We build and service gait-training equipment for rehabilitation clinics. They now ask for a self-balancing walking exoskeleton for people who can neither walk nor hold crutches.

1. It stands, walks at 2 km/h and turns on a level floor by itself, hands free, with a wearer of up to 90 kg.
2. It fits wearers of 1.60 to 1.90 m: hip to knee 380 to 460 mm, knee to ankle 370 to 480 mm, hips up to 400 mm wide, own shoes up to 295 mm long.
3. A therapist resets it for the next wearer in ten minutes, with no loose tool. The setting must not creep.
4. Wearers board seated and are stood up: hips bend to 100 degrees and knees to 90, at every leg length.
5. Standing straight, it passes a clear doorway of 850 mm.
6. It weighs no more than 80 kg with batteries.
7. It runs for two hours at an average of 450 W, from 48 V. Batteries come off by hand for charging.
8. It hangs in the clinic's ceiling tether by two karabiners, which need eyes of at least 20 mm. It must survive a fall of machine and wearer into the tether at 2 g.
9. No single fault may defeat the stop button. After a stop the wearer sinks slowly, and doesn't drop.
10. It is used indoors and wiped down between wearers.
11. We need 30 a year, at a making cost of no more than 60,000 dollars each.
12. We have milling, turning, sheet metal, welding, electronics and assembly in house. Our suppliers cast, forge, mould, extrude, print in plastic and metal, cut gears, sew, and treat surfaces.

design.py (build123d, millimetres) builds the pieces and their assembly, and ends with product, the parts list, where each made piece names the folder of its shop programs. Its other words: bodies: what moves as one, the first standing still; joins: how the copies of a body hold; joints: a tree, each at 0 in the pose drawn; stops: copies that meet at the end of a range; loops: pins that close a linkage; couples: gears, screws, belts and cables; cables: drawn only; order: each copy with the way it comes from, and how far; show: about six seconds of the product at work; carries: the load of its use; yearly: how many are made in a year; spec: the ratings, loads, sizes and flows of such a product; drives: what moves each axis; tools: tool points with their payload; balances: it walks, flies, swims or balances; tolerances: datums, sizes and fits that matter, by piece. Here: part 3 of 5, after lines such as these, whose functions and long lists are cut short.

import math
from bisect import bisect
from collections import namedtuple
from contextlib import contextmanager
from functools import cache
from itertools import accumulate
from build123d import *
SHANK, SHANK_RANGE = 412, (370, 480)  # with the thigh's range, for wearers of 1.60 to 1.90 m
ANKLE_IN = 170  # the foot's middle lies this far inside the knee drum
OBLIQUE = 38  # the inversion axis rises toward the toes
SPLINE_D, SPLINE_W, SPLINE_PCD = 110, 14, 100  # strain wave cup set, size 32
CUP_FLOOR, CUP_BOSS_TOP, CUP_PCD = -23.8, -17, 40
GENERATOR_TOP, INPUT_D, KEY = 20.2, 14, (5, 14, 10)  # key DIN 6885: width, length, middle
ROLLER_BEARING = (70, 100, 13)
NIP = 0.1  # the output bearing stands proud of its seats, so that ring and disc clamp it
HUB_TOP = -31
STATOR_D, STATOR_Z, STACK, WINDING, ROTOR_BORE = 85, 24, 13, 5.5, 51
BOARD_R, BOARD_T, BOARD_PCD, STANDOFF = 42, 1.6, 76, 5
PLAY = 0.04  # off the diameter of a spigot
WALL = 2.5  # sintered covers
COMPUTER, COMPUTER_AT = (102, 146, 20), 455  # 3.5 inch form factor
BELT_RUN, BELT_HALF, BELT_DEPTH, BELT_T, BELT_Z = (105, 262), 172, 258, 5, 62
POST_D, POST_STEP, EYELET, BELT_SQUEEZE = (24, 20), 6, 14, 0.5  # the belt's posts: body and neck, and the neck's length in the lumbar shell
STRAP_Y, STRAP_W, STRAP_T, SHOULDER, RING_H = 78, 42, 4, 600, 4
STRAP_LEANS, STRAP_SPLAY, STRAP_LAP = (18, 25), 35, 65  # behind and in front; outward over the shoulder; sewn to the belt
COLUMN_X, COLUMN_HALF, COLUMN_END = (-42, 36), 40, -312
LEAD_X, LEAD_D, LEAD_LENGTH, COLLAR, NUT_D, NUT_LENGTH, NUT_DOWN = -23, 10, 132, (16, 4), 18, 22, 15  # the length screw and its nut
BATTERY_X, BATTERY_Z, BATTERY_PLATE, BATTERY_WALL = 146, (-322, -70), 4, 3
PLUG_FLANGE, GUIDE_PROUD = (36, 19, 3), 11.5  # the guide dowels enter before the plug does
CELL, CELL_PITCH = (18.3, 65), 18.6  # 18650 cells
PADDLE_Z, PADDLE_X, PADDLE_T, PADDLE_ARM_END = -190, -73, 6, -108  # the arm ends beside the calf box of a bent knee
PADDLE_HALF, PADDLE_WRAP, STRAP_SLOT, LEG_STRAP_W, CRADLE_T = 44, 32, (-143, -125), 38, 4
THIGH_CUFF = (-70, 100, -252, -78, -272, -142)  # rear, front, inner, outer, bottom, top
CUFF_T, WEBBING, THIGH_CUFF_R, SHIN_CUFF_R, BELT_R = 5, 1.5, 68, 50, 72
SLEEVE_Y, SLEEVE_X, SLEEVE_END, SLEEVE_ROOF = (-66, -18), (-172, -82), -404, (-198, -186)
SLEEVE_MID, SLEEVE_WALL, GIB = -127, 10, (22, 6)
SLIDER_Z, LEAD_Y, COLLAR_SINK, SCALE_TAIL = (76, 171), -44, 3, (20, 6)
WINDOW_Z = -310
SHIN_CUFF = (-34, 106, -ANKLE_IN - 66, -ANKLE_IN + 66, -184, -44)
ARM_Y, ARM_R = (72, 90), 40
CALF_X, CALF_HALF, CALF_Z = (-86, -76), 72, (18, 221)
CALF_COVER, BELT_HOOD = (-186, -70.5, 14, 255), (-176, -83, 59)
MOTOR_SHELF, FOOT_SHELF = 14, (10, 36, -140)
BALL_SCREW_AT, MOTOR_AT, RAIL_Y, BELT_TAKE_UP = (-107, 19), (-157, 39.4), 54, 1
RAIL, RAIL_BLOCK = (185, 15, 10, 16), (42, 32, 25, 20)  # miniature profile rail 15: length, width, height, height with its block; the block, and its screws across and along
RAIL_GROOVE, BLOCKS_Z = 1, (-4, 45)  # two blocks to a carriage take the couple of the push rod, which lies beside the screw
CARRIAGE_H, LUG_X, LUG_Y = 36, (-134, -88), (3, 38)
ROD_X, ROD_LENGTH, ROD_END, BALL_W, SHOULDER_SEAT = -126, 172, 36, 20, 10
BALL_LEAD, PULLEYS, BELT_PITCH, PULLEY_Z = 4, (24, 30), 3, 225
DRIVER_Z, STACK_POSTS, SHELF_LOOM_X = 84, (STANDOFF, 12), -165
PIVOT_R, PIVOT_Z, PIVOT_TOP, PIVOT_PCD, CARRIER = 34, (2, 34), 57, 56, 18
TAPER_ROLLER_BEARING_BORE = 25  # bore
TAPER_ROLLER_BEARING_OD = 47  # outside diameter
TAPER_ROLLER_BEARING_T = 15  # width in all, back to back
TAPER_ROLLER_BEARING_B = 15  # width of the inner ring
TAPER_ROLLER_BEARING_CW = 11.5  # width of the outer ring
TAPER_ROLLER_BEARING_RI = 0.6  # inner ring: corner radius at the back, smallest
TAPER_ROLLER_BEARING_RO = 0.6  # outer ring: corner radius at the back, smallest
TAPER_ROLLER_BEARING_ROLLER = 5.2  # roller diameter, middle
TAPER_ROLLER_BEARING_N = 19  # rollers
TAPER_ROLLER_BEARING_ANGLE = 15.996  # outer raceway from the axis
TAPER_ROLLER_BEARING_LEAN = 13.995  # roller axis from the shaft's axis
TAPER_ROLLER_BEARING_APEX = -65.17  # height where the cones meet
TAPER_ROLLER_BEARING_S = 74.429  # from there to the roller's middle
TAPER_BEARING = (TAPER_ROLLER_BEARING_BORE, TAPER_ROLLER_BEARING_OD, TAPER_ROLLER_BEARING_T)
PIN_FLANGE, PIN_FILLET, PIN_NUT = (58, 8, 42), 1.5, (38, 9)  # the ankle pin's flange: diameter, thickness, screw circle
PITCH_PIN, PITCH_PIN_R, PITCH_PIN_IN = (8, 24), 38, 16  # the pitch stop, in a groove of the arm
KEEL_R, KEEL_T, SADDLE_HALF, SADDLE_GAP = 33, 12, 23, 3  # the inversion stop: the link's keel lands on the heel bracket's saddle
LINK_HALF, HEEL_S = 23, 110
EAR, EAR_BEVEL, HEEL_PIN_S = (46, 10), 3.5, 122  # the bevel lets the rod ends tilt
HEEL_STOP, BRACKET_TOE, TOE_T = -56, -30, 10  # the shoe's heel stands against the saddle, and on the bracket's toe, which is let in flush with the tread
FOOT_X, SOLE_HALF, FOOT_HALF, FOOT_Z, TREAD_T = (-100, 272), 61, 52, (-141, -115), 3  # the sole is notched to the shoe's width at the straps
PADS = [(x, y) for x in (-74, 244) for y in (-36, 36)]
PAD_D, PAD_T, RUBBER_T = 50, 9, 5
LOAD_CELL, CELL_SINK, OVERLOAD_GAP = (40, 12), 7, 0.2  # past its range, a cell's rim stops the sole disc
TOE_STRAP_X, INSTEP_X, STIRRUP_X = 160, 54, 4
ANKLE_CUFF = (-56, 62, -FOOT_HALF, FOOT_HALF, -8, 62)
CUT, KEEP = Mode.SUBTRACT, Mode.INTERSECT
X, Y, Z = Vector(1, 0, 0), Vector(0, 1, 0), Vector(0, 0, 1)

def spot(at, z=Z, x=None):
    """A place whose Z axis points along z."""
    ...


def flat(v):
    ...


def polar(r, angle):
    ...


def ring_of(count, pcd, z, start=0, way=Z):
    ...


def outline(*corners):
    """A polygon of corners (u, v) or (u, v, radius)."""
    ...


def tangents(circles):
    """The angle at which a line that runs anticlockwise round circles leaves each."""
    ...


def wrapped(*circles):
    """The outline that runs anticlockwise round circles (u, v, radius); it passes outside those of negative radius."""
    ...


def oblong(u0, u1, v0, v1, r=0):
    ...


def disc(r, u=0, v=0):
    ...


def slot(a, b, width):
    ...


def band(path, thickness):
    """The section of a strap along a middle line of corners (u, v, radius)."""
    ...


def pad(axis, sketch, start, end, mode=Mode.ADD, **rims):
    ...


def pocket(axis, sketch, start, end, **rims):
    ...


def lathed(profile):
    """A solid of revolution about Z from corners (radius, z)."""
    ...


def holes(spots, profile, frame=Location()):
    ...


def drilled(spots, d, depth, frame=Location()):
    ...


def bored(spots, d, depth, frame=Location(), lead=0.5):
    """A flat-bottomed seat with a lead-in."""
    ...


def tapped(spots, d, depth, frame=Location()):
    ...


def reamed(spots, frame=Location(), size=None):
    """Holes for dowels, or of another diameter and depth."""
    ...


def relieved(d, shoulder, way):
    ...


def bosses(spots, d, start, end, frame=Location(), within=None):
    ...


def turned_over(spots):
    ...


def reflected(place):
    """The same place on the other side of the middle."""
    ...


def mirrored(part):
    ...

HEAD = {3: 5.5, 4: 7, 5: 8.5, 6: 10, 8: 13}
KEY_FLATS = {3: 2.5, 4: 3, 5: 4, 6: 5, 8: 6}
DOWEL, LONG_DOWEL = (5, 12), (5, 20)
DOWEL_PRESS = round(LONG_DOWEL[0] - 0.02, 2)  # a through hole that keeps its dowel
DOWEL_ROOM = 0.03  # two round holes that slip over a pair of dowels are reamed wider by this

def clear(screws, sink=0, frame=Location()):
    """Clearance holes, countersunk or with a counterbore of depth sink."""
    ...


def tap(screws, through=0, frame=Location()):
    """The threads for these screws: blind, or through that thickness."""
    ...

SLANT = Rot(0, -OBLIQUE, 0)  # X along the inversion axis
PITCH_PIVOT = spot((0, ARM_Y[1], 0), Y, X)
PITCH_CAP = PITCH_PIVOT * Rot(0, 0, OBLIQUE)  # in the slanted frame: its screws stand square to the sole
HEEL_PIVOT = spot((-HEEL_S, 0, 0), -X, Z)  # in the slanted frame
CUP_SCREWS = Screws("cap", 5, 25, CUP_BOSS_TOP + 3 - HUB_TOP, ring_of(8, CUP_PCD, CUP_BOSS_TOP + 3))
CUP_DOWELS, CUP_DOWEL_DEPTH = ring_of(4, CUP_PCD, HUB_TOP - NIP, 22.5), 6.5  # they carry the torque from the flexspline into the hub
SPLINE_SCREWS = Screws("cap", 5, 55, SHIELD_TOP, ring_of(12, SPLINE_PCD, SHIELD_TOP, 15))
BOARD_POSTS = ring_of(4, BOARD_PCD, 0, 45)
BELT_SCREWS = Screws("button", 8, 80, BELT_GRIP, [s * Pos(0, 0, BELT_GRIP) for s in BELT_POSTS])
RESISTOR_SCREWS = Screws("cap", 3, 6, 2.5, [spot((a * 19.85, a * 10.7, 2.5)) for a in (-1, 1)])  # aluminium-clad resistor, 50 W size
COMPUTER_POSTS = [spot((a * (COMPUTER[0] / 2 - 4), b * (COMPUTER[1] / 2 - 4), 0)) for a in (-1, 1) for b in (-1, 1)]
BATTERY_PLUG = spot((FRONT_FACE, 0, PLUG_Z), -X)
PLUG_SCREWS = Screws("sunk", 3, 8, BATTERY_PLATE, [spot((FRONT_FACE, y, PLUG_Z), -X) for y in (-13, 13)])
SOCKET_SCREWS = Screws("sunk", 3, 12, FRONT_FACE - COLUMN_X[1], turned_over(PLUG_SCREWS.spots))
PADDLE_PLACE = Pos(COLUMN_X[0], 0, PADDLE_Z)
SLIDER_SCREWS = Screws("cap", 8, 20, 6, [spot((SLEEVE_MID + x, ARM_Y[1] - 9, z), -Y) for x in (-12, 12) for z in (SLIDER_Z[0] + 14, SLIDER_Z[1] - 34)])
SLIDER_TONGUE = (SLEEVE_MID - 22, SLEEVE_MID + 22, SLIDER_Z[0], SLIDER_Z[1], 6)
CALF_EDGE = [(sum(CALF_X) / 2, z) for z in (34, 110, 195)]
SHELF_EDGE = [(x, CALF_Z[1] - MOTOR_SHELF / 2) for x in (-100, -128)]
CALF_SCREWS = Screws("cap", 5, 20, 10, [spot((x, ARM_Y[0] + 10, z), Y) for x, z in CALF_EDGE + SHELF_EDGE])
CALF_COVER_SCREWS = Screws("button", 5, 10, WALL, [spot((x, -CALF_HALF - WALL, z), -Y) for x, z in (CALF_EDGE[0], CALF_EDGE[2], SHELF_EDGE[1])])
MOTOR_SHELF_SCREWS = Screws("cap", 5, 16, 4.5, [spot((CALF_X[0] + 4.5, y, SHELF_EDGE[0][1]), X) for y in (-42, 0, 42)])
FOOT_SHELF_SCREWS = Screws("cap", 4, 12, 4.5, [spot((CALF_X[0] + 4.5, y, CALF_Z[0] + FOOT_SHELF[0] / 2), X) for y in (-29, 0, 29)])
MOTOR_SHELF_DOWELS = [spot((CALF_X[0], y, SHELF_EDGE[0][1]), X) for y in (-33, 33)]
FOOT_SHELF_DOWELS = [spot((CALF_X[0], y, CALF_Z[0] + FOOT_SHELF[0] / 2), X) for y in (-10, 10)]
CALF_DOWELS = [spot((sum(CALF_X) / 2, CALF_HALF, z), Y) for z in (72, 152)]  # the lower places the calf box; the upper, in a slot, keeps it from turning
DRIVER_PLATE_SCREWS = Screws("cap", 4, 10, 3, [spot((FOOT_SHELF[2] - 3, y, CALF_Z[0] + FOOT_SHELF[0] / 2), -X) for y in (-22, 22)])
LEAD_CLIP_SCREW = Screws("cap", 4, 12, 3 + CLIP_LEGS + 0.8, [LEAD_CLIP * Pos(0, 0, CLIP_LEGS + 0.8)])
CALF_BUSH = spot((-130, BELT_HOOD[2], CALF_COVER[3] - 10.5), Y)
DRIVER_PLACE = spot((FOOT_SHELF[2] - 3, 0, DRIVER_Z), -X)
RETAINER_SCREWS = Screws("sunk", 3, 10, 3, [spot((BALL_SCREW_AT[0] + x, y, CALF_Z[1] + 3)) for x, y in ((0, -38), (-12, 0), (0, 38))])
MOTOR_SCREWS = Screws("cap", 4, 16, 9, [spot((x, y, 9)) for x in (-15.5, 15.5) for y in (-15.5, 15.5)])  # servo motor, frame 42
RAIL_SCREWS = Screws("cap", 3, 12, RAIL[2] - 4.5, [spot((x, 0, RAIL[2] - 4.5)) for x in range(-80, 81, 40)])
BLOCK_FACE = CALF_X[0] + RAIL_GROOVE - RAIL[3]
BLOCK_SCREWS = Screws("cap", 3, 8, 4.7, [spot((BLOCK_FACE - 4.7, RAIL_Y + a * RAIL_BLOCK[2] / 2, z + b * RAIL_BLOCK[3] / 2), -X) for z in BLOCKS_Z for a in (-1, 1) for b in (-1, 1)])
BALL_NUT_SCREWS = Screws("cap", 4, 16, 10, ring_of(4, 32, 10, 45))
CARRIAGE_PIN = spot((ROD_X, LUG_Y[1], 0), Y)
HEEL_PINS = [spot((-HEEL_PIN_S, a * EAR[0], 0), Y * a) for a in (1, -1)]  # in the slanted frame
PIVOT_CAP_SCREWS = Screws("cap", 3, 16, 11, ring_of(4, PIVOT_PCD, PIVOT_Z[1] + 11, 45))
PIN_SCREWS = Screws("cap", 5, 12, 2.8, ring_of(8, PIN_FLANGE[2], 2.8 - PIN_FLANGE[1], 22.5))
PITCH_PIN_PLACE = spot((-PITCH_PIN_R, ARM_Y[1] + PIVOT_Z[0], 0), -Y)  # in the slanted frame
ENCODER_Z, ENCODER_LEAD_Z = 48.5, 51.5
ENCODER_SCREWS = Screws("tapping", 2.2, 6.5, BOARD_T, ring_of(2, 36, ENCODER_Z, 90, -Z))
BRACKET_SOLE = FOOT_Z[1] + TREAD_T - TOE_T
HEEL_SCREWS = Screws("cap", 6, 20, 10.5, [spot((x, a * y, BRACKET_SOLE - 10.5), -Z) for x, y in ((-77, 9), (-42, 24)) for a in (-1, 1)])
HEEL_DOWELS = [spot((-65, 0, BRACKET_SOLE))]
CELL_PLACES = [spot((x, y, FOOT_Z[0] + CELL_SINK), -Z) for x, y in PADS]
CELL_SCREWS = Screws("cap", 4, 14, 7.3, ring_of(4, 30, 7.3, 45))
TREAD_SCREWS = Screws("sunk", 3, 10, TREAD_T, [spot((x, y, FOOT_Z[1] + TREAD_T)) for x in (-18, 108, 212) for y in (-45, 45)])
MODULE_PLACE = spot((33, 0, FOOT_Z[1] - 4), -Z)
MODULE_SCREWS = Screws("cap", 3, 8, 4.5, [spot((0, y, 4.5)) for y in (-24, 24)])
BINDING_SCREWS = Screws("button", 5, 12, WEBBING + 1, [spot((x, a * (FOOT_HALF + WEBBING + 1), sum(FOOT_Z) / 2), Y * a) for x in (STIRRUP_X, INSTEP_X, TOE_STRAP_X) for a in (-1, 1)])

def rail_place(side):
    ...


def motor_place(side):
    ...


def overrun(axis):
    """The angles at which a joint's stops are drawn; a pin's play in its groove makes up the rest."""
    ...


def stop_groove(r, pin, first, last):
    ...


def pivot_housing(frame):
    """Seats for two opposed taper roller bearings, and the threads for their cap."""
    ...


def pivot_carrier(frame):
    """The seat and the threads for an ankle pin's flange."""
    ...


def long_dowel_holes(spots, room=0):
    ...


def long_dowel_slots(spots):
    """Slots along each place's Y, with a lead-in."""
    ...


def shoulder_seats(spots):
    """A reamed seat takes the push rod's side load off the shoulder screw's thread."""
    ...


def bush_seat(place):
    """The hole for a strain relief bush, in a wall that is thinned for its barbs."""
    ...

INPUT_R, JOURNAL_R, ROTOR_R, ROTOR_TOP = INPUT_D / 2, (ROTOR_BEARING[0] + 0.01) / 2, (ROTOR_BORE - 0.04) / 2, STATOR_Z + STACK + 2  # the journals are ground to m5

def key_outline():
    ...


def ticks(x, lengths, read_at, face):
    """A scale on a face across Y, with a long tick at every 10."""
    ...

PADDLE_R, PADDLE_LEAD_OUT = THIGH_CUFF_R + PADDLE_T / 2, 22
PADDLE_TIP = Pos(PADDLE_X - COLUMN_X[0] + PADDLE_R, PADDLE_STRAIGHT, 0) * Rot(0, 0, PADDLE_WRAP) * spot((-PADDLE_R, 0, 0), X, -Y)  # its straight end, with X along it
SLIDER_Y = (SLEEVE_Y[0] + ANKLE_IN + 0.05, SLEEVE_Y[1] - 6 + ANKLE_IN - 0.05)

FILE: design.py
@cache
def make_shank_slider():
    half, lead = (SLEEVE_X[1] - SLEEVE_X[0]) / 2 - SLEEVE_WALL - 0.05, LEAD_Y + ANKLE_IN
    with BuildPart() as part:
        pad("Y", oblong(SLEEVE_MID - half, SLEEVE_MID + half, *SLIDER_Z, 6), *SLIDER_Y)
        pad("Y", oblong(*SLIDER_TONGUE), ARM_Y[1] - 3, SLIDER_Y[0])
        pad("Y", oblong(SLEEVE_MID - SCALE_TAIL[0] / 2, SLEEVE_MID + SCALE_TAIL[0] / 2, SHANK_RANGE[0] + WINDOW_Z - 3, SLIDER_Z[0] + 3, 3), SLIDER_Y[1] - SCALE_TAIL[1], SLIDER_Y[1])
        holes([spot((SLEEVE_MID, lead, SLIDER_Z[1]))], [(COLLAR[0] / 2 + 0.5, 0), (COLLAR[0] / 2 + 0.5, -COLLAR_SINK), (LEAD_D / 2 + 0.5, -COLLAR_SINK), (LEAD_D / 2 + 0.5, SLIDER_Z[0] - SLIDER_Z[1])])
        for side in (-1, 1):
            pocket("X", oblong(SLIDER_Y[0] + 6, SLIDER_Y[1] - 6, SLIDER_Z[0] + 14, SLIDER_Z[1] - 14, 8.5), SLEEVE_MID + side * 12, SLEEVE_MID + side * half)
        bored([spot((SLEEVE_MID, ARM_Y[1] - 3, SLIDER_Z[1] - NUT_DOWN), -Y)], NUT_D, lead + NUT_LENGTH / 2 + 0.1 - ARM_Y[1] + 3)
        tap(SLIDER_SCREWS)
        ticks(SLEEVE_MID, SHANK_RANGE, WINDOW_Z, SLIDER_Y[1])
    return part.part


# ================================================================ calf box
@cache
def make_left_ankle_arm():
    """The calf box's outer wall, which runs forward and down to the ankle's pitch axis."""
    rear, top = CALF_COVER[0], CALF_Z[1]
    lobe, (first, last) = PITCH_PIN_R + 8, (180 + OBLIQUE + end for end in overrun("ankle pitch"))
    under = math.sqrt((lobe + 10) ** 2 - 12 ** 2)
    x0, x1, z0, z1, r = SLIDER_TONGUE
    with BuildPart() as part:
        pad("Y", wrapped((0, 0, ARM_R), (-32, 158, -40), (-78, top - 6, 6), (rear + 6, top - 6, 6), (rear + 6, CALF_COVER[2] + 6, 6), (-104, CALF_COVER[2] - 14, -14), (-76, 8, 10), (-under, -12, -10), (0, 0, lobe), (*polar(PITCH_PIN_R, last + 6), 8)), *ARM_Y, bevel=1, ends=[1])
        pocket("Y", oblong(x0 - 0.05, x1 + 0.05, z0 - 0.05, z1 + 0.05, r + 0.05), ARM_Y[1] - 3, ARM_Y[1])
        pocket("Y", outline((-66, 10, 7), (-22, 34, 7), (-66, 112, 7)), ARM_Y[0], ARM_Y[1] - 6)
        pocket("Y", oblong(rear + 8, -154, 26, top - 12, 7), ARM_Y[0], ARM_Y[1] - 5)
        pocket("Y", oblong(-146, -92, 162, top - 18, 7), ARM_Y[0], ARM_Y[1] - 7)
        pocket("Y", oblong(-146, -92, 26, 68, 7), ARM_Y[0], ARM_Y[1] - 5)
        clear(SLIDER_SCREWS, ARM_Y[1] - ARM_Y[0] - 9)
        clear(CALF_SCREWS, ARM_Y[1] - ARM_Y[0] - CALF_SCREWS.grip)
        drilled(turned_over(CALF_DOWELS), DOWEL_PRESS, ARM_Y[1] - ARM_Y[0])
        pivot_carrier(PITCH_PIVOT)
        pocket("Y", stop_groove(PITCH_PIN_R, PITCH_PIN[0], first, last), PITCH_PIN_PLACE.position.Y - PITCH_PIN[1] + PITCH_PIN_IN - 0.5, ARM_Y[1])
    return part.part


def make_right_ankle_arm():
    return mirrored(make_left_ankle_arm())


def edge_threads(places):
    for side in (-1, 1):
        tapped([spot((x, side * CALF_HALF, z), Y * side) for x, z in places], 5, 11.2)


@cache
def make_calf_plate():
    with BuildPart() as part:
        pad("X", oblong(-CALF_HALF, CALF_HALF, *CALF_Z, 1), *CALF_X)
        for z0, z1 in ((42, 116), (128, 198)):
            pocket("X", oblong(-38, 38, z0, z1, 10), *CALF_X)
        clear(MOTOR_SHELF_SCREWS, 5.5)
        clear(FOOT_SHELF_SCREWS, 5.5)
        for side in (-1, 1):
            pocket("X", oblong(side * (RAIL_Y - RAIL[1] / 2 - 0.02), side * (RAIL_Y + RAIL[1] / 2 + 0.02), *CALF_Z), CALF_X[0], CALF_X[0] + RAIL_GROOVE)  # locates the rail
            tap(RAIL_SCREWS, CALF_X[1] - CALF_X[0], rail_place(side))
        drilled(turned_over(MOTOR_SHELF_DOWELS + FOOT_SHELF_DOWELS), DOWEL_PRESS, CALF_X[1] - CALF_X[0])
        lower, upper = ([s, reflected(s)] for s in CALF_DOWELS)
        long_dowel_holes(lower)
        long_dowel_slots(upper)
        edge_threads(CALF_EDGE)
    return part.part


@cache
def make_motor_shelf():
    top, rear = CALF_Z[1], MOTOR_AT[0] - 24
    with BuildPart() as part:
        pad("Z", outline((CALF_X[0], -CALF_HALF), (CALF_X[0], CALF_HALF), (rear, CALF_HALF, 8), (rear, -CALF_HALF, 8)), top - MOTOR_SHELF, top)
        for side in (-1, 1):
            screw = [spot((BALL_SCREW_AT[0], side * BALL_SCREW_AT[1], top))]
            bored(screw, 22, 11)
            drilled(screw, 18, MOTOR_SHELF)
            way = lambda width: slot((-BELT_TAKE_UP, 0), (BELT_TAKE_UP, 0), width)  # the motor slides to tighten its belt
            with Locations(motor_place(side)):
                pocket("Z", way(25), 0, MOTOR_SHELF)
            with Locations(*(motor_place(side) * s for s in MOTOR_SCREWS.spots)):
                pocket("Z", way(8), 0, MOTOR_SHELF)
                pocket("Z", way(4.8), -MOTOR_SCREWS.grip, 0)
        drilled([spot((SHELF_LOOM_X, 0, top))], 14, MOTOR_SHELF)
        tap(MOTOR_SHELF_SCREWS)
        long_dowel_holes(MOTOR_SHELF_DOWELS, DOWEL_ROOM)
        tap(RETAINER_SCREWS, MOTOR_SHELF)
        edge_threads(SHELF_EDGE)
    return part.part


@cache
def make_bearing_retainer():
    x, y = BALL_SCREW_AT
    with BuildPart() as part:
        pad("Z", oblong(x - 18, x + 18, -44, 44, 8) - disc(9, x, y) - disc(9, x, -y), CALF_Z[1], CALF_Z[1] + 3)
        clear(RETAINER_SCREWS)
    return part.part


@cache
def make_foot_shelf():
    thick, half, rear = FOOT_SHELF
    with BuildPart() as part:
        pad("Z", oblong(rear, CALF_X[0], -half, half, 2), CALF_Z[0], CALF_Z[0] + thick)
        for side in (-1, 1):
            screw = [spot((BALL_SCREW_AT[0], side * BALL_SCREW_AT[1], CALF_Z[0] + thick))]
            bored(screw, 19, 6)
            drilled(screw, 15, thick)
        tap(FOOT_SHELF_SCREWS)
        long_dowel_holes(FOOT_SHELF_DOWELS, DOWEL_ROOM)
        tap(DRIVER_PLATE_SCREWS)
        tap(LEAD_CLIP_SCREW)
    return part.part


@cache
def make_driver_plate():
    with BuildPart() as part:
        pad("X", oblong(-34, 34, CALF_Z[0], DRIVER_Z + 36, 4), FOOT_SHELF[2] - 3, FOOT_SHELF[2])
        clear(DRIVER_PLATE_SCREWS)
        clear(LEAD_CLIP_SCREW)
        drilled(BOARD_POSTS, 3, 3, DRIVER_PLACE)
    return part.part


@cache
def make_carriage():
    """Rides on two blocks, against whose flanks it is set, and takes the ball nut and the push rod's pin."""
    half, top = CARRIAGE_H / 2, spot((*BALL_SCREW_AT, CARRIAGE_H / 2))
    with BuildPart() as part:
        pad("Z", oblong(*LUG_X, *LUG_Y), -half, half)
        pad("Z", oblong(BLOCK_FACE - 8, BLOCK_FACE, LUG_Y[1] - 2, CALF_HALF - 0.4), -half, BLOCKS_Z[1] + RAIL_BLOCK[3] / 2 + 4)
        bored([top], 24, CARRIAGE_H)
        tap(BALL_NUT_SCREWS, frame=top)
        clear(BLOCK_SCREWS, 3.3)
        shoulder_seats([CARRIAGE_PIN])
        tapped([CARRIAGE_PIN * Pos(0, 0, -SHOULDER_SEAT)], 6, 12.5)
    return part.part


def make_mirrored_carriage():
    return mirrored(make_carriage())


PUSH_ROD_HALF, ROD_THREAD = ROD_LENGTH / 2 - ROD_END - 7, 20  # its threads leave room to line the ends up, and for their jam nuts
ROD_TIP = PUSH_ROD_HALF + ROD_THREAD
PUSH_ROD = [(0, -ROD_TIP), (3.2, -ROD_TIP), (4, 0.8 - ROD_TIP), (4, -PUSH_ROD_HALF), (5, -PUSH_ROD_HALF), (5, PUSH_ROD_HALF), (4, PUSH_ROD_HALF), (4, ROD_TIP - 0.8), (3.2, ROD_TIP), (0, ROD_TIP)]


@cache
def make_push_rod():
    with BuildPart() as part:
        add(lathed(PUSH_ROD))
        for way in (-1, 1):
            relieved(8, way * PUSH_ROD_HALF, way)
    return part.part


@cache
def make_left_calf_cover():
    x0, x1, z0, z1 = CALF_COVER
    y, (h0, h1, half) = CALF_HALF + WALL, BELT_HOOD
    hood = lambda t, low: outline((h0 + t, low), (h1 - t, low), (h1 - t, z1 - t, 8 - t), (h0 + t, z1 - t, 14 - t))
    with BuildPart() as part:
        pad("Z", oblong(x0, x1, -y, y, 5.5), z0, CALF_Z[1] + 3, edge=2, ends=[1])
        pad("Y", hood(0, CALF_Z[1] - 4), -half, half, edge=4)
        pocket("Z", oblong(x0 + WALL, x1 - WALL, -CALF_HALF, CALF_HALF, 3), z0, CALF_Z[1] + 0.5)
        pocket("Y", hood(WALL, CALF_Z[1] - 4), WALL - half, half - WALL, edge=4 - WALL)
        pocket("Z", oblong(x0 - 1, x1 + 1, CALF_HALF - 0.3, y + 1), z0, CALF_Z[1] + 0.3)  # the ankle arm closes this side
        clear(CALF_COVER_SCREWS)
        bush_seat(CALF_BUSH)
    return part.part


def make_right_calf_cover():
    return mirrored(make_left_calf_cover())


# ================================================================ ankle and foot
def keel():
    """The link's end across the inversion axis: round, with two flanks that lie flat on the saddle at the ends of the travel."""
    h, angle, r = LINK_HALF, overrun("ankle inversion")[1], 6.5
    reach = ((KEEL_R + r) * math.cos(math.radians(angle)) - h - r) / math.sin(math.radians(angle))
    blend, lug = Vector(reach, -KEEL_R - r).rotate(Axis.Z, angle), Vector(-reach, 3 - KEEL_R).rotate(Axis.Z, -angle)
    return wrapped((0, 0, KEEL_R), (*flat(blend), -r), (60, -h, 0), (60, h, 0), (math.sqrt((KEEL_R + r) ** 2 - (h + r) ** 2), h + r, -r), (0, 0, KEEL_R), (*flat(lug), 3))


@cache
def make_left_ankle_link():
    """Runs from the pitch drum round the heel to the inversion axis; drawn in the slanted frame."""
    near, far = (ARM_Y[1] + z for z in PIVOT_Z)
    back, front, h = -HEEL_S, CARRIER - HEEL_S, LINK_HALF
    blend = math.sqrt((PIVOT_R + 7) ** 2 - (h + 7) ** 2)
    with BuildPart() as part:
        pad("Y", wrapped((0, 0, PIVOT_R), (-blend, h + 7, -7), (back, h, 0), (back, -h, 0), (-blend, -h - 7, -7)), 0, far)
        pad("X", slot((0, 0), (150, 0), 2 * h) + oblong(near - 20, 200, -50, 50), back, 50, KEEP)
        pad("X", keel(), back, back + KEEL_T)
        pad("X", keel() & oblong(-60, 60, -h - 3, h + 3), back, front)
        pad("Z", outline((PIVOT_R + 1, near), (PIVOT_R + 1, far), (-66, far, 12), (-86, 44, 14), (back, 33, 3), (back, -40), (front, -40), (front, 19, 6), (-63, 44, 14), (-50, 78, 14), (-50, near, 5.5)), -50, 50, KEEP)
        pivot_housing(PITCH_CAP)
        pivot_carrier(HEEL_PIVOT)
        reamed([PITCH_PIN_PLACE], size=(PITCH_PIN[0] - 0.02, PITCH_PIN_IN + 0.5))
    return part.part


def make_right_ankle_link():
    return mirrored(make_left_ankle_link())


def on_slant(x, z):
    """Slanted-frame coordinates of a point (x, z) of the foot."""
    p = (SLANT.inverse() * Pos(x, 0, z)).position
    return p.X, p.Z


@cache
def make_heel_bracket():
    """The slanted drum behind the heel, on a foot that bolts to the foot plate; drawn in the slanted frame."""
    near, far = (-HEEL_S - z for z in PIVOT_Z)
    sin, cos = math.sin(math.radians(OBLIQUE)), math.cos(math.radians(OBLIQUE))
    level = lambda s, z: (s, (z - s * sin) / cos)
    (reach, half), sole, r = EAR, BRACKET_SOLE, PIVOT_R
    flank = [(r, -90, 0), (r, -half, 0), (reach, -half, 0), (reach, half - EAR_BEVEL, 0), (reach - EAR_BEVEL, half, 0),
             (math.sqrt((r + 5.5) ** 2 - (half + 5.5) ** 2), half + 5.5, -5.5)]
    with BuildPart() as part:
        pad("X", wrapped(*flank, (0, 0, r), *((-y, n, q) for y, n, q in flank[::-1])), far, 0)
        pad("Y", outline((far - 1, 50), level(far - 1, sole), on_slant(BRACKET_TOE, sole), on_slant(BRACKET_TOE, sole + TOE_T), (*on_slant(HEEL_STOP, sole + TOE_T), 4.5), ((HEEL_STOP - KEEL_R * sin) / cos, -KEEL_R), (near, -KEEL_R), (near, 50)), -50, 50, KEEP)
        pocket("X", disc(KEEL_R + SADDLE_GAP) + outline((SADDLE_HALF, -KEEL_R), (r + 2, -KEEL_R - 7), (r + 2, 0), (-r - 2, 0), (-r - 2, -KEEL_R - 7), (-SADDLE_HALF, -KEEL_R)), near, 0)
        pivot_housing(HEEL_PIVOT)
        shoulder_seats(HEEL_PINS)
        drilled(HEEL_PINS, 6, EAR[0])
        tap(HEEL_SCREWS._replace(spots=HEEL_SCREWS.spots[:2]), frame=SLANT.inverse())
        tap(HEEL_SCREWS._replace(spots=HEEL_SCREWS.spots[2:]), TOE_T, SLANT.inverse())
        reamed(turned_over(HEEL_DOWELS), SLANT.inverse())
    return part.part


PIN_R, PIN_PILOT_R, PIN_THREAD, PIN_END = TAPER_BEARING[0] / 2 - 0.005, (PIN_FLANGE[0] - PLAY) / 2, 9.5, PIVOT_Z[1] + 1 + PIN_NUT[1]  # hardened, and ground with its fillet
PIN_THREAD_R, PIN_MAGNET_Z = TAPER_BEARING[0] / 2 - 0.05, PIN_END - 0.5  # the magnet stands out of the steel
ANKLE_PIN = [(0, -PIN_FLANGE[1]), (PIN_PILOT_R - 0.5, -PIN_FLANGE[1]), (PIN_PILOT_R, 0.5 - PIN_FLANGE[1]), (PIN_PILOT_R, 0), (PIN_R, 0, PIN_FILLET), (PIN_R, PIN_END - PIN_THREAD - 2.5),
             (PIN_THREAD_R, PIN_END - PIN_THREAD - 2.4), (PIN_THREAD_R, PIN_END - 1), (PIN_THREAD_R - 1, PIN_END), (3.05, PIN_END), (3.05, PIN_MAGNET_Z), (0, PIN_MAGNET_Z)]


@cache
def make_ankle_pin():
    """The foot hangs on it with 270 N m of bending at the rated torque and 430 at the peak; its eight screws keep the flange seated to 580."""
    with BuildPart() as part:
        add(lathed(ANKLE_PIN))
        clear(PIN_SCREWS, PIN_FLANGE[1] - PIN_SCREWS.grip)
    return part.part


@cache
def make_pivot_cap():
    with BuildPart() as part:
        pad("Z", disc(PIVOT_R), PIVOT_Z[1], PIVOT_TOP, edge=3, ends=[1])
        pocket("Z", disc(23), PIVOT_Z[1], PIVOT_TOP - 2)
        bosses(ENCODER_SCREWS.spots, 6, 1 + ENCODER_Z - PIVOT_TOP, -BOARD_T)
        drilled([s * Pos(0, 0, -BOARD_T) for s in ENCODER_SCREWS.spots], 1.8, 5.4)
        clear(PIVOT_CAP_SCREWS, PIVOT_TOP)
        drilled([spot((-PIVOT_R - 1, 0, ENCODER_LEAD_Z), -X)], 4, 14)  # the encoder's lead is potted into this hole
    return part.part


ENCODER_R = 22


@cache
def make_encoder_board():
    with BuildPart() as part:
        pad("Z", disc(ENCODER_R), 0, BOARD_T)
        drilled(ring_of(2, 36, BOARD_T, 90), 2.4, BOARD_T)
    return part.part


def lead_end(x, y):
    """Where the groove from a load cell opens into the plate's pocket."""
    return 93 + math.copysign(107, x), y - math.copysign(3, y)


def sole_outline(rear, radius):
    side = [(rear, SOLE_HALF, radius)]
    for x0, x1 in ((STIRRUP_X - 20, INSTEP_X + 30), (TOE_STRAP_X - 28, TOE_STRAP_X + 28)):
        side += [(x0 - 9, SOLE_HALF, 6), (x0, FOOT_HALF, 6), (x1, FOOT_HALF, 6), (x1 + 9, SOLE_HALF, 6)]
    side.append((FOOT_X[1], SOLE_HALF, 20))
    return outline(*side, *((x, -y, r) for x, y, r in side[::-1]))


@cache
def make_foot_plate():
    (rear, front), (low, top) = FOOT_X, FOOT_Z
    with BuildPart() as part:
        pad("Z", sole_outline(rear, 20), low, top, bevel=1.5)
        pocket("Z", oblong(rear - 20, -88, -24, 24, 8), top - 12, top)  # under the heel drum's cap
        pocket("Z", oblong(rear - 20, BRACKET_TOE + 3, -PIVOT_R - 3, PIVOT_R + 3, 6.5), BRACKET_SOLE, top)
        for x0, x1 in ((-22, 92), (104, 218)):
            pocket("Z", oblong(x0, x1, -37, 37, 9), low, top - 4)
        for x, y in PADS:
            pocket("Z", disc(LOAD_CELL[0] / 2 + 0.5, x, y), low, low + CELL_SINK)
            pocket("Z", slot((x, y), lead_end(x, y), 7), low, low + 3)  # for its lead
        pocket("Z", slot((80, 0), (116, 0), 10), low, low + 8)
        pocket("Z", oblong(225, front - 8, -12, 12, 9), low + 6, top)
        for place in CELL_PLACES:
            tap(CELL_SCREWS, frame=place)
        pocket("Z", slot((rear - 10, 0), (-16, 0), 5), low, low + 6)  # the foot's lead is potted into this groove
        clear(HEEL_SCREWS, 10)
        reamed(HEEL_DOWELS)
        tap(TREAD_SCREWS)
        tap(BINDING_SCREWS)
        tap(MODULE_SCREWS, 4, MODULE_PLACE)
    return part.part


@cache
def make_tread():
    with BuildPart() as part:
        pad("Z", sole_outline(-36, 4) - oblong(-60, BRACKET_TOE + 0.5, -PIVOT_R - 1, PIVOT_R + 1, 1), FOOT_Z[1], FOOT_Z[1] + TREAD_T)
        clear(TREAD_SCREWS)
    return part.part


SOLE_DISC = [(5, 0), (PAD_D / 2 - 0.5, 0), (PAD_D / 2, 0.5), (PAD_D / 2, PAD_T - 3), (PAD_D / 2 - 3, PAD_T), (5, PAD_T)]


@cache
def make_sole_disc():
    with BuildPart() as part:
        add(lathed(SOLE_DISC))
    return part.part


@cache
def make_sole_rubber():
    with BuildPart() as part:
        pad("Z", disc(PAD_D / 2), 0, RUBBER_T)
    return part.part


# ================================================================ textiles: each is a flat strip, curved along a middle line
Strip = namedtuple("Strip", "path thickness width eyelets", defaults=[None])  # eyelets: diameter, distance from each end (if negative, from the middle), places across


def cuff(box, thickness, radius, opens):
    """A middle line inside the box, which opens at its rear (0) or front (1)."""
    t, middle = thickness / 2, (box[2] + box[3]) / 2
    near, far = (box[0] + t, box[1] - t)[::1 - 2 * opens]
    inner, outer, r = box[2] + t, box[3] - t, radius - t
    return [(near, middle - 1), (near, inner, r), (far, inner, r), (far, outer, r), (near, outer, r), (near, middle + 1)]


def girth(box, radius, side, legs):
    """The middle line of webbing that lies round the rear (0) or front (1) of a cuff."""
    t = WEBBING / 2
    x = box[side] + (t if side else -t)
    end = box[side] + (-legs if side else legs)
    return [(end, box[2] - t), (x, box[2] - t, radius + t), (x, box[3] + t, radius + t), (end, box[3] + t)]


def loop(*circles):
    """The middle line of webbing that is drawn tight round circles (u, v, radius); its ends meet between the last and the first."""
    circles = [(u, v, r + WEBBING / 2) for u, v, r in circles]
    ways, corners = tangents(circles), []
    for k, (u, v, r) in enumerate(circles):
        half = (ways[k] - ways[k - 1]) % math.tau / 2
        corners.append((*flat(Vector(u, v) + Vector(polar(r / math.cos(half), math.degrees(ways[k] - half)))), r))
    middle = (Vector(circles[0][:2]) + Vector(circles[-1][:2])) / 2 + Vector(polar((circles[0][2] + circles[-1][2]) / 2, math.degrees(ways[-1])))
    along = Vector(polar(1, math.degrees(ways[-1]) + 90))
    return [flat(middle + along), *corners, flat(middle - along)]


def rounds(box, radius):
    """The circles of a cuff's four corners, anticlockwise from the inner front one."""
    rear, front, inner, outer = box[:4]
    return [(front - radius, inner + radius, radius), (front - radius, outer - radius, radius), (rear + radius, outer - radius, radius), (rear + radius, inner + radius, radius)]


def thigh_loop():
    """Round the cuff, back through the paddle's slot, and behind the paddle to the buckle."""
    *on_cuff, (u, v, r) = rounds(THIGH_CUFF, THIGH_CUFF_R)
    tip = (PADDLE_PLACE * PADDLE_TIP * Pos(PADDLE_LEAD_OUT + 1, 0, 3 - PADDLE_T / 2)).position
    return loop(*on_cuff, (PADDLE_X - PADDLE_T / 2 + 2, STRAP_SLOT[0] + 2, 2), (u, v, r + PADDLE_T), (*flat(tip), 3), (u + 2, v, r))


def shin_loop():
    """Round the cuff and the cradle in front of it."""
    inner, outer, *rear = rounds(SHIN_CUFF, SHIN_CUFF_R)
    return loop(rear[1], *((u, v, r + CRADLE_T) for u, v, r in (inner, outer)), rear[0])


def arch(height, shoulder):
    """A middle line over the shoe, from one side of the foot plate to the other."""
    y = FOOT_HALF + WEBBING / 2
    return [(-y, -12), (-y, shoulder, 30), (-22, height, 24), (22, height, 24), (y, shoulder, 30), (y, -12)]


BELT_BOX = (BELT_Z, BELT_Z + BELT_DEPTH, -BELT_HALF, BELT_HALF)
STRIPS = {
    "Vest belt": Strip(cuff(BELT_BOX, BELT_T, BELT_R, 1), BELT_T, BELT_RUN[1] - BELT_RUN[0], (EYELET, BELT_SCREWS.spots[0].position.Y, [s.position.X - BELT_RUN[0] for s in BELT_SCREWS.spots[::2]])),
    "Waist strap": Strip(girth(BELT_BOX, BELT_R, 1, 180), WEBBING, 50),
    "Ring keeper": Strip([(-14, WEBBING / 2), (-6.2, WEBBING / 2, 2.3), (-4.6, RING_H + WEBBING / 2, 2.3), (4.6, RING_H + WEBBING / 2, 2.3), (6.2, WEBBING / 2, 2.3), (14, WEBBING / 2)], WEBBING, 15),
    "Thigh cuff": Strip(cuff(THIGH_CUFF, CUFF_T, THIGH_CUFF_R, 1), CUFF_T, THIGH_CUFF[5] - THIGH_CUFF[4]),
    "Thigh strap": Strip(thigh_loop(), WEBBING, LEG_STRAP_W),
    "Shin cuff": Strip(cuff(SHIN_CUFF, CUFF_T, SHIN_CUFF_R, 0), CUFF_T, SHIN_CUFF[5] - SHIN_CUFF[4]),
    "Shin strap": Strip(shin_loop(), WEBBING, LEG_STRAP_W),
    "Ankle cuff": Strip(cuff(ANKLE_CUFF, CUFF_T, 34, 1), CUFF_T, ANKLE_CUFF[5] - ANKLE_CUFF[4]),
    "Ankle strap": Strip(girth(ANKLE_CUFF, 34, 1, 39), WEBBING, 38),
    "Toe strap": Strip(arch(90, 76), WEBBING, 50, (5.5, 12, [25])),
    "Instep strap": Strip(arch(130, 104), WEBBING, 38, (5.5, 12, [19])),
}

def strip(name):
    path, thickness, width, eyelets = STRIPS[name]
    with BuildPart() as part:
        pad("Z", band(path, thickness), 0, width)
        p = [Vector(c[:2]) for c in path]
        for q in (p, p[::-1]) if eyelets else ():
            start, toward = (q[0], q[1]) if eyelets[1] > 0 else ((q[2] + q[3]) / 2, q[3])
            along = (toward - start).normalized()
            out = Z.cross(along)
            drilled([spot(start + along * eyelets[1] + out * thickness + Z * z, out, Z) for z in eyelets[2]], eyelets[0], 2 * thickness)
    return part.part


def make_vest_belt():
    return strip("Vest belt")


def make_waist_strap():
    return strip("Waist strap")


def make_ring_keeper():
    return strip("Ring keeper")


def make_thigh_cuff():
    return strip("Thigh cuff")


def make_thigh_strap():
    return strip("Thigh strap")


def make_shin_cuff():
    return strip("Shin cuff")


def make_shin_strap():
    return strip("Shin strap")


def make_ankle_cuff():
    return strip("Ankle cuff")


def make_ankle_strap():
    return strip("Ankle strap")


def make_toe_strap():
    return strip("Toe strap")


def make_instep_strap():
    return strip("Instep strap")


def stretch(run, roll=0, steer=0):
    """Where a strap that starts along X ends: after a straight run, or with run as the radius of a roll toward Z or of a curve in its own plane toward Y."""
    if roll:
        return Pos(0, 0, run) * Rot(0, -roll, 0) * Pos(0, 0, -run)
    return Pos(0, run, 0) * Rot(0, 0, steer) * Pos(0, -run, 0) if steer else Pos(run, 0, 0)


def shoulder_course():
    """The right strap's stretches: up the back, outward over the shoulder, and down to the belt's front corner."""
    rear, front = STRAP_LEANS
    course = lambda a, b, c, d: [(a,), (200, rear), (b,), (70, 90 - rear), (5,), (60, 0, STRAP_SPLAY), (60, 90 - front), (c,), (200, front), (d,)]
    end = lambda stretches: math.prod((stretch(*s) for s in stretches), start=STRAP_START).position
    sin, cos = (lambda a: math.sin(math.radians(a))), (lambda a: math.cos(math.radians(a)))
    out, short = BELT_R + STRAP_T / 2 - 0.8, end(course(0, 0, 0, 0))
    c = (BELT_HALF - BELT_R + out * sin(STRAP_SPLAY) - short.Y) / sin(front) / sin(STRAP_SPLAY)
    b = (BELT_BOX[1] - BELT_R + out * cos(STRAP_SPLAY) - end(course(0, 0, c, 0)).Z) / sin(rear)
    a = SHOULDER - end(course(0, b, c, 0)[:4]).X
    return course(a, b, c, end(course(a, b, c, 0)).X - STRAP_START.position.X)


STRAP_START = Pos(BELT_RUN[1] - STRAP_LAP, STRAP_Y, BELT_Z + BELT_T + STRAP_T / 2)
STRAP_COURSE = shoulder_course()
STRAP_PLACES = list(accumulate((stretch(*s) for s in STRAP_COURSE), Location.__mul__, initial=STRAP_START))


@cache
def make_right_shoulder_strap():
    section = Plane.YZ.location * oblong(-STRAP_W / 2, STRAP_W / 2, -STRAP_T / 2, STRAP_T / 2)
    with BuildPart() as part:
        for place, (run, *turn) in zip(STRAP_PLACES, STRAP_COURSE):
            axis = Axis((0, run, 0), Z) if len(turn) == 2 else Axis((0, 0, run), -Y)
            add(place * (Solid.revolve(section, turn[-1], axis) if turn else Solid.extrude(section, X * run)))
    return part.part


def make_left_shoulder_strap():
    return mirrored(make_right_shoulder_strap())


@cache
def make_stirrup():
    """Webbing from the foot plate up to the ankle cuff."""
    with BuildPart() as part:
        pad("Z", oblong(-18, 18, -12, ANKLE_CUFF[5] - 14 - sum(FOOT_Z) / 2, 2) - disc(2.75), 0, WEBBING)
    return part.part


# ================================================================ bought parts, to their catalogue sizes
def turned(*profile):
    with BuildPart() as part:
        add(lathed(profile))
    return part.part


def tube(bore, outside, low, high):
    return turned((bore / 2, low), (outside / 2, low), (outside / 2, high), (bore / 2, high))


def hexagon(flats):
    return outline(*(flat(Vector(flats / math.sqrt(3), 0).rotate(Axis.Z, 60 * k)) for k in range(6)))


def make_screw(kind, d, length):
    r, head = d / 2, HEAD.get(d, 0) / 2
    top = {"cap": [(r, 0), (head, 0), (head, 0.9 * d), (head - 0.1 * d, d), (0, d)],
           "button": [(r, 0), (0.93 * d, 0), (0.93 * d, 0.1 * d), (0.72 * d, 0.38 * d), (0.4 * d, 0.55 * d), (0, 0.55 * d)],
           "sunk": [(r, -0.62 * d), (1.12 * d, 0), (0, 0)], "set": [(r, 0), (0, 0)],
           "tapping": [(r, 0), (0.92 * d, 0), (0.92 * d, 0.4 * d), (0.6 * d, 0.72 * d), (0, 0.72 * d)]}[kind]
    with BuildPart() as part:
        add(lathed([(0, -length), (0.4 * d, -length), (r, 0.1 * d - length), *top]))
        pocket("Z", hexagon(KEY_FLATS[d] if kind == "cap" else 0.55 * d), top[-1][1] - 0.4 * d, top[-1][1])
    return part.part


def make_nut(d, flats, height):
    with BuildPart() as part:
        pad("Z", hexagon(flats) - disc(d / 2), 0, height)
    return part.part


def make_standoff(height, stud):
    with BuildPart() as part:
        pad("Z", hexagon(5.5), 0, height)
        pad("Z", disc(1.5), -stud, 0)
        drilled([spot((0, 0, height))], 3, min(height - 1, 6))
    return part.part


def make_ring(bearing, inner):
    bore, outside, width = bearing
    split = bore + 0.32 * (outside - bore)
    return tube(bore, split, 0, width) if inner else tube(split + 0.4, outside, 0, width)


def make_roller_ring(inner):
    bore, outside, width = ROLLER_BEARING
    p, h, c = 42.1, 3.5, width / 2
    if inner:
        return turned((bore / 2, 0), (p - 0.25, 0), (p - 0.25, c - h), (p, c - h), (p + h, c), (p, c + h), (p - 0.25, c + h), (p - 0.25, width), (bore / 2, width))
    return turned((p + 0.25, 0), (outside / 2, 0), (outside / 2, width), (p + 0.25, width), (p + 0.25, c + h), (p + 0.25 + h, c), (p + 0.25, c - h))


def make_taper_roller_bearing_outer_ring():
    slope = math.tan(math.radians(TAPER_ROLLER_BEARING_ANGLE))
    with BuildPart() as ring:
        Cylinder(TAPER_ROLLER_BEARING_OD / 2, TAPER_ROLLER_BEARING_CW, align=(Align.CENTER, Align.CENTER, Align.MIN))
        fillet(ring.edges().filter_by(GeomType.CIRCLE).sort_by(Axis.Z)[0], TAPER_ROLLER_BEARING_RO)
        Cone(0.04 - TAPER_ROLLER_BEARING_APEX * slope, 0.04 + (TAPER_ROLLER_BEARING_CW - TAPER_ROLLER_BEARING_APEX) * slope, TAPER_ROLLER_BEARING_CW, align=(Align.CENTER, Align.CENTER, Align.MIN), mode=Mode.SUBTRACT)
    return ring.part


def make_taper_roller_bearing_inner_ring():
    half = math.radians(TAPER_ROLLER_BEARING_ANGLE - TAPER_ROLLER_BEARING_LEAN)  # the roller's own taper
    slope = math.tan(math.radians(TAPER_ROLLER_BEARING_LEAN) - half)
    long = 0.68 * TAPER_ROLLER_BEARING_B
    low, high = TAPER_ROLLER_BEARING_T - 0.87 * TAPER_ROLLER_BEARING_B, TAPER_ROLLER_BEARING_T - 0.19 * TAPER_ROLLER_BEARING_B  # the raceway lies between two ribs
    r_low, r_high = (low - TAPER_ROLLER_BEARING_APEX) * slope + 0.05, (high - TAPER_ROLLER_BEARING_APEX) * slope + 0.05
    cage = (TAPER_ROLLER_BEARING_BORE + TAPER_ROLLER_BEARING_OD) / 4 + 0.2 * TAPER_ROLLER_BEARING_ROLLER
    flare = 0.41 * TAPER_ROLLER_BEARING_B * math.tan(math.radians(TAPER_ROLLER_BEARING_LEAN))
    with BuildPart() as ring:
        with Locations((0, 0, (low + high) / 2)):
            Cone(cage - flare, cage + flare, 0.82 * TAPER_ROLLER_BEARING_B)
            Cone(cage - flare - 0.12 * TAPER_ROLLER_BEARING_ROLLER, cage + flare - 0.12 * TAPER_ROLLER_BEARING_ROLLER, 0.82 * TAPER_ROLLER_BEARING_B, mode=Mode.SUBTRACT)
        with Locations(*[Rot(0, 0, 360 * k / TAPER_ROLLER_BEARING_N) * Pos(0, 0, TAPER_ROLLER_BEARING_APEX) * Rot(0, TAPER_ROLLER_BEARING_LEAN, 0) * Pos(0, 0, TAPER_ROLLER_BEARING_S) for k in range(TAPER_ROLLER_BEARING_N)]):
            Cone((TAPER_ROLLER_BEARING_S - long / 2) * math.tan(half), (TAPER_ROLLER_BEARING_S + long / 2) * math.tan(half), long)
        with BuildSketch(Plane.XZ):
            Polygon((TAPER_ROLLER_BEARING_BORE / 2, TAPER_ROLLER_BEARING_T - TAPER_ROLLER_BEARING_B), (r_low + 0.12 * TAPER_ROLLER_BEARING_ROLLER, TAPER_ROLLER_BEARING_T - TAPER_ROLLER_BEARING_B), (r_low + 0.12 * TAPER_ROLLER_BEARING_ROLLER, low), (r_low, low), (r_high, high),
                    (r_high + 0.35 * TAPER_ROLLER_BEARING_ROLLER, high), (r_high + 0.35 * TAPER_ROLLER_BEARING_ROLLER, TAPER_ROLLER_BEARING_T), (TAPER_ROLLER_BEARING_BORE / 2, TAPER_ROLLER_BEARING_T), align=None)
        revolve(axis=Axis.Z)
        fillet(ring.edges().filter_by(GeomType.CIRCLE).group_by(Axis.Z)[-1].sort_by(SortBy.RADIUS)[0], TAPER_ROLLER_BEARING_RI)
    return ring.part


def make_pin_nut():
    outside, height = PIN_NUT
    with BuildPart() as part:
        pad("Z", disc(outside / 2) - disc(TAPER_BEARING[0] / 2), 0, height)
        with PolarLocations(outside / 2, 4):
            Box(4, 5, 2 * height, mode=CUT)
    return part.part


def make_circular_spline():
    with BuildPart() as part:
        pad("Z", disc(SPLINE_D / 2) - disc(40.7), 0, SPLINE_W, bevel=1)
        clear(SPLINE_SCREWS)
    return part.part


def make_flexspline():
    low = CUP_FLOOR
    with BuildPart() as part:
        add(lathed([(13, low), (26, low), (26, low + 0.5), (36.5, low + 0.5), (39.9, low + 3.9), (39.9, -1), (40.4, 0), (40.4, SPLINE_W), (38.9, SPLINE_W), (38.9, low + 4.4), (36, low + 1.5), (26, low + 1.5), (26, CUP_BOSS_TOP), (13, CUP_BOSS_TOP)]))
        clear(CUP_SCREWS)
        drilled(turned_over(CUP_DOWELS), LONG_DOWEL[0], CUP_BOSS_TOP - HUB_TOP + NIP)
    return part.part


def make_wave_generator():
    top = SPLINE_W - 0.3
    with BuildPart() as part:
        add(lathed([(INPUT_R, 0), (38.6, 0), (38.6, top), (35.6, top), (35.6, 7), (31, 7), (31, top), (15.7, top), (15.7, GENERATOR_TOP), (INPUT_R, GENERATOR_TOP)]))
        bosses(ring_of(23, 66.6, 7), 4.4, 0, 4)  # the balls of its thin bearing
        pocket("Z", oblong(-KEY[0] / 2, KEY[0] / 2, 0, INPUT_R + 2.3), 0, GENERATOR_TOP)
    return part.part


def make_key():
    with BuildPart() as part:
        pad("Y", key_outline(), INPUT_R - 3, INPUT_R + 2)
    return part.part


def make_windings(stack):
    with BuildPart() as part:
        for z in (STATOR_Z - WINDING, STATOR_Z + stack):
            pad("Z", disc(STATOR_D / 2 - 2.2) - disc(32.8), z, z + WINDING)
        with PolarLocations(36.5, 18):
            with Locations((0, 0, STATOR_Z - WINDING), (0, 0, STATOR_Z + stack + WINDING)):
                Box(10, 1, 8, mode=CUT)
    return part.part


def make_rotor_ring(stack):
    with BuildPart() as part:
        pad("Z", disc(30.9) - disc(ROTOR_BORE / 2), STATOR_Z - 2, STATOR_Z + stack + 2)
        with PolarLocations(30.9, 20):
            Box(5, 0.5, 120, mode=CUT)
    return part.part


def make_rail():
    length, width, height, _ = RAIL
    with BuildPart() as part:
        pad("Z", oblong(-length / 2, length / 2, -width / 2, width / 2), 0, height)
        for side in (-1, 1):
            pocket("X", oblong(side * 6.3, side * 8, 5.5, 8), -length / 2, length / 2)
        clear(RAIL_SCREWS, 4.5)
    return part.part


BLOCK_HOLES = [spot((a * RAIL_BLOCK[3] / 2, b * RAIL_BLOCK[2] / 2, RAIL[3])) for a in (-1, 1) for b in (-1, 1)]


def make_rail_block():
    length, width = RAIL_BLOCK[:2]
    way = [(7.53, 3), (7.53, 5.53), (6.33, 5.53), (6.33, 7.97), (7.53, 7.97), (7.53, RAIL[2] + 0.05)]
    with BuildPart() as part:
        pad("X", oblong(-width / 2, width / 2, 4, RAIL[3]) - outline(*way, *((-y, z) for y, z in way[::-1])), -length / 2, length / 2)
        drilled(BLOCK_HOLES, 3, 4)
    return part.part


SCREW_SEAT, SCREW_FOOT, PULLEY_H, SHAFT_FLAT = CALF_Z[1] - 11, CALF_Z[0] + FOOT_SHELF[0], 20.2, 3.5


def make_ball_screw():
    top = PULLEY_Z + PULLEY_H
    with BuildPart() as part:
        add(lathed([(0, SCREW_FOOT - 7), (3, SCREW_FOOT - 7), (3, SCREW_FOOT), (5, SCREW_FOOT), (6, SCREW_FOOT + 1), (6, SCREW_SEAT), (4, SCREW_SEAT), (4, top + 6), (0, top + 6)]))
        pocket("Z", oblong(SHAFT_FLAT, 5, -5, 5), top - 7, top - 1)
    return part.part


def make_ball_nut():
    with BuildPart() as part:
        pad("Z", disc(20) & oblong(-30, 30, -15, 15), 0, 10)
        pad("Z", disc(11.99), -30, 0)
        drilled([spot((0, 0, 10))], 12.06, 40)
        clear(BALL_NUT_SCREWS)
    return part.part


def pulley_r(teeth):
    return teeth * BELT_PITCH / math.tau - 0.38


PULLEY_SET = spot((9, 0, PULLEY_H - 3.75), X)


def make_pulley(teeth):
    r = pulley_r(teeth)
    with BuildPart() as part:
        add(lathed([(4, 0), (r + 2, 0), (r + 2, 1.2), (r, 1.2), (r, 11.5), (r + 2, 11.5), (r + 2, 12.7), (9, 12.7), (9, PULLEY_H), (4, PULLEY_H)]))
        holes(ring_of(teeth, 2 * r - 0.6, 11.5), [(0.95, 0), (0.95, -10.3)])
        drilled([PULLEY_SET], 4, 9)
    return part.part


BELT_SPAN = math.dist(BALL_SCREW_AT, MOTOR_AT)


def make_timing_belt():
    loop = lambda t: wrapped((0, 0, pulley_r(PULLEYS[1]) + t), (BELT_SPAN, 0, pulley_r(PULLEYS[0]) + t))
    with BuildPart() as part:
        pad("Z", loop(1.2) - loop(0), 1.85, 10.85)
    return part.part


def make_servo_motor():
    with BuildPart() as part:
        pad("Z", oblong(-21, 21, -21, 21, 3), -62, 0)
        pad("Z", disc(17.5), -76, -62)
        pad("Z", disc(12.48), 0, 2)
        drilled([spot((0, 0, 2))], 8.06, 40)
        drilled([s * Pos(0, 0, -MOTOR_SCREWS.grip) for s in MOTOR_SCREWS.spots], 4, 9)
    return part.part


def make_motor_shaft():
    with BuildPart() as part:
        pad("Z", disc(4), -36, 38)
        pocket("Z", oblong(-5, -SHAFT_FLAT, -5, 5), 20, 38)
    return part.part


def make_rod_end_body():
    with BuildPart() as part:
        pad("Y", disc(13), -4.5, 4.5)
        add(lathed([(0, -11), (4.5, -11), (6.25, -16), (6.25, -ROD_END), (4, -ROD_END), (4, 15 - ROD_END), (0, 15 - ROD_END)]))
        pad("Z", hexagon(13) - disc(4), -ROD_END, 5 - ROD_END)
        Sphere(9.53, mode=CUT)
    return part.part


def make_rod_end_ball():
    with BuildPart() as part:
        Sphere(9.5)
        pad("Y", disc(5.2), -BALL_W / 2, BALL_W / 2)
        pocket("Y", disc(4), -BALL_W, BALL_W)
    return part.part


SHOULDER_SCREW_D = 8  # shoulder diameter, h8
SHOULDER_SCREW_L = 30  # shoulder length, +0.25 / 0
SHOULDER_SCREW_M = 6  # thread, major diameter
SHOULDER_SCREW_PITCH = 1  # thread pitch
SHOULDER_SCREW_B = 11  # thread length below the shoulder, neck included
SHOULDER_SCREW_NECK = 4.58  # neck diameter between thread and shoulder
SHOULDER_SCREW_NECKW = 2.6  # neck length, without thread
SHOULDER_SCREW_RELIEF = 2  # grinding relief under the head, where the shoulder doesn't guide
SHOULDER_SCREW_HEAD = 13  # head diameter
SHOULDER_SCREW_K = 5.5  # head height
SHOULDER_SCREW_HEX = 4  # hexagon socket, across flats
SHOULDER_SCREW_SOCKET = 3.3  # socket depth


def make_shoulder_screw_screw():
    down = (Align.CENTER, Align.CENTER, Align.MAX)
    with BuildPart() as screw:
        with Locations((0, 0, SHOULDER_SCREW_L + SHOULDER_SCREW_K)):
            Cylinder(SHOULDER_SCREW_HEAD / 2, SHOULDER_SCREW_K, align=down)
        chamfer(screw.edges().group_by(Axis.Z)[-1], 0.04 * SHOULDER_SCREW_HEAD)
        with BuildSketch(Plane.XY.offset(SHOULDER_SCREW_L + SHOULDER_SCREW_K)):
            RegularPolygon(SHOULDER_SCREW_HEX / 2, 6, major_radius=False)
        extrude(amount=-SHOULDER_SCREW_SOCKET, mode=Mode.SUBTRACT)
        with Locations((0, 0, SHOULDER_SCREW_L)):
            Cylinder(0.47 * SHOULDER_SCREW_D, SHOULDER_SCREW_RELIEF, align=down)
        with Locations((0, 0, SHOULDER_SCREW_L - SHOULDER_SCREW_RELIEF)):
            Cylinder(SHOULDER_SCREW_D / 2, SHOULDER_SCREW_L - SHOULDER_SCREW_RELIEF, align=down)  # the ground shoulder
        chamfer(screw.edges().group_by(Axis.Z)[0], 0.03 * SHOULDER_SCREW_D)
        Cylinder(SHOULDER_SCREW_NECK / 2, SHOULDER_SCREW_NECKW, align=down)
        with Locations((0, 0, -SHOULDER_SCREW_NECKW)):
            Cylinder(SHOULDER_SCREW_M / 2, SHOULDER_SCREW_B - SHOULDER_SCREW_NECKW, align=down)  # the thread, at its major diameter
        chamfer(screw.edges().group_by(Axis.Z)[0], 0.6 * SHOULDER_SCREW_PITCH)
    return screw.part


def make_load_cell():
    """Its flange is bolted to the foot plate, and its boss and stud, toward +Z, take the sole disc."""
    d, height = LOAD_CELL
    with BuildPart() as part:
        add(lathed([(0, 0), (d / 2, 0), (d / 2, height - OVERLOAD_GAP), (8, height - OVERLOAD_GAP), (8, height), (5, height), (5, height + PAD_T - 0.5), (0, height + PAD_T - 0.5)]))
        clear(CELL_SCREWS, height)
    return part.part


def make_battery_contact(socket):
    """One half of the pack's connector, on its flange; Z is toward the socket."""
    width, height, thick = PLUG_FLANGE
    seat, way = (SOCKET_SCREWS.grip, 1) if socket else (-PLUG_SCREWS.grip, -1)
    with BuildPart() as part:
        pad("Z", oblong(-height / 2, height / 2, -width / 2, width / 2, 5), seat, seat + way * thick)
        pad("Z", disc(8), 0, seat)
        pad("Z", disc(6), seat, seat + way * 10)
        pad("Z", disc(5.1 if socket else 5), 0, 8.5 if socket else 8, CUT if socket else Mode.ADD)
        drilled(contact_threads(socket), 3, thick)
    return part.part


def contact_threads(socket):
    screws = SOCKET_SCREWS if socket else PLUG_SCREWS
    return [BATTERY_PLUG.inverse() * s * Pos(0, 0, -screws.grip) for s in screws.spots]


def make_braking_resistor():
    with BuildPart() as part:
        pad("X", outline((-7.2, 0), (7.2, 0), (7.2, 15, 4), (-7.2, 15, 4)), -25, 25)
        pad("X", disc(1, 0, 8), -29, 29)
        pad("Z", oblong(-25, 25, -14.5, 14.5, 2), 0, RESISTOR_SCREWS.grip)
        clear(RESISTOR_SCREWS)
    return part.part


def make_cell_pack():
    """13S3P, with its holders and protection board."""
    d, length = CELL
    x0, z0 = BATTERY_X - 12 - 4 * CELL_PITCH, BATTERY_Z[0] + 20
    with BuildPart() as part:
        bosses([spot((x0 + (k % 4 + 0.5) * CELL_PITCH, 0, z0 + (k // 4 + 0.5) * CELL_PITCH), Y) for k in range(39)], d, -length / 2, length / 2)
        for side in (-1, 1):
            pad("Y", oblong(x0, x0 + 4 * CELL_PITCH, z0, z0 + 10 * CELL_PITCH, 4), side * length / 2, side * (COLUMN_HALF - BATTERY_WALL - 0.05))
        pad("Z", oblong(x0 + 12, x0 + 70, -34, 34), z0 + 10 * CELL_PITCH, z0 + 10 * CELL_PITCH + 8)
    return part.part


def make_computer():
    length, width, height = COMPUTER
    with BuildPart() as part:
        pad("Z", oblong(-length / 2, length / 2, -width / 2, width / 2, 2), 0, BOARD_T)
        pad("Z", oblong(-38, 38, -50, 50), BOARD_T, 8)
        for y in range(-48, 49, 8):
            pad("Z", oblong(-38, 38, y - 1, y + 1), 8, height)
        for y in (-40, -20, 20, 40):
            pad("Z", oblong(-length / 2, -40, y - 8, y + 8), BOARD_T, 14)
        drilled(COMPUTER_POSTS, 3.2, BOARD_T, Pos(0, 0, BOARD_T))
    return part.part
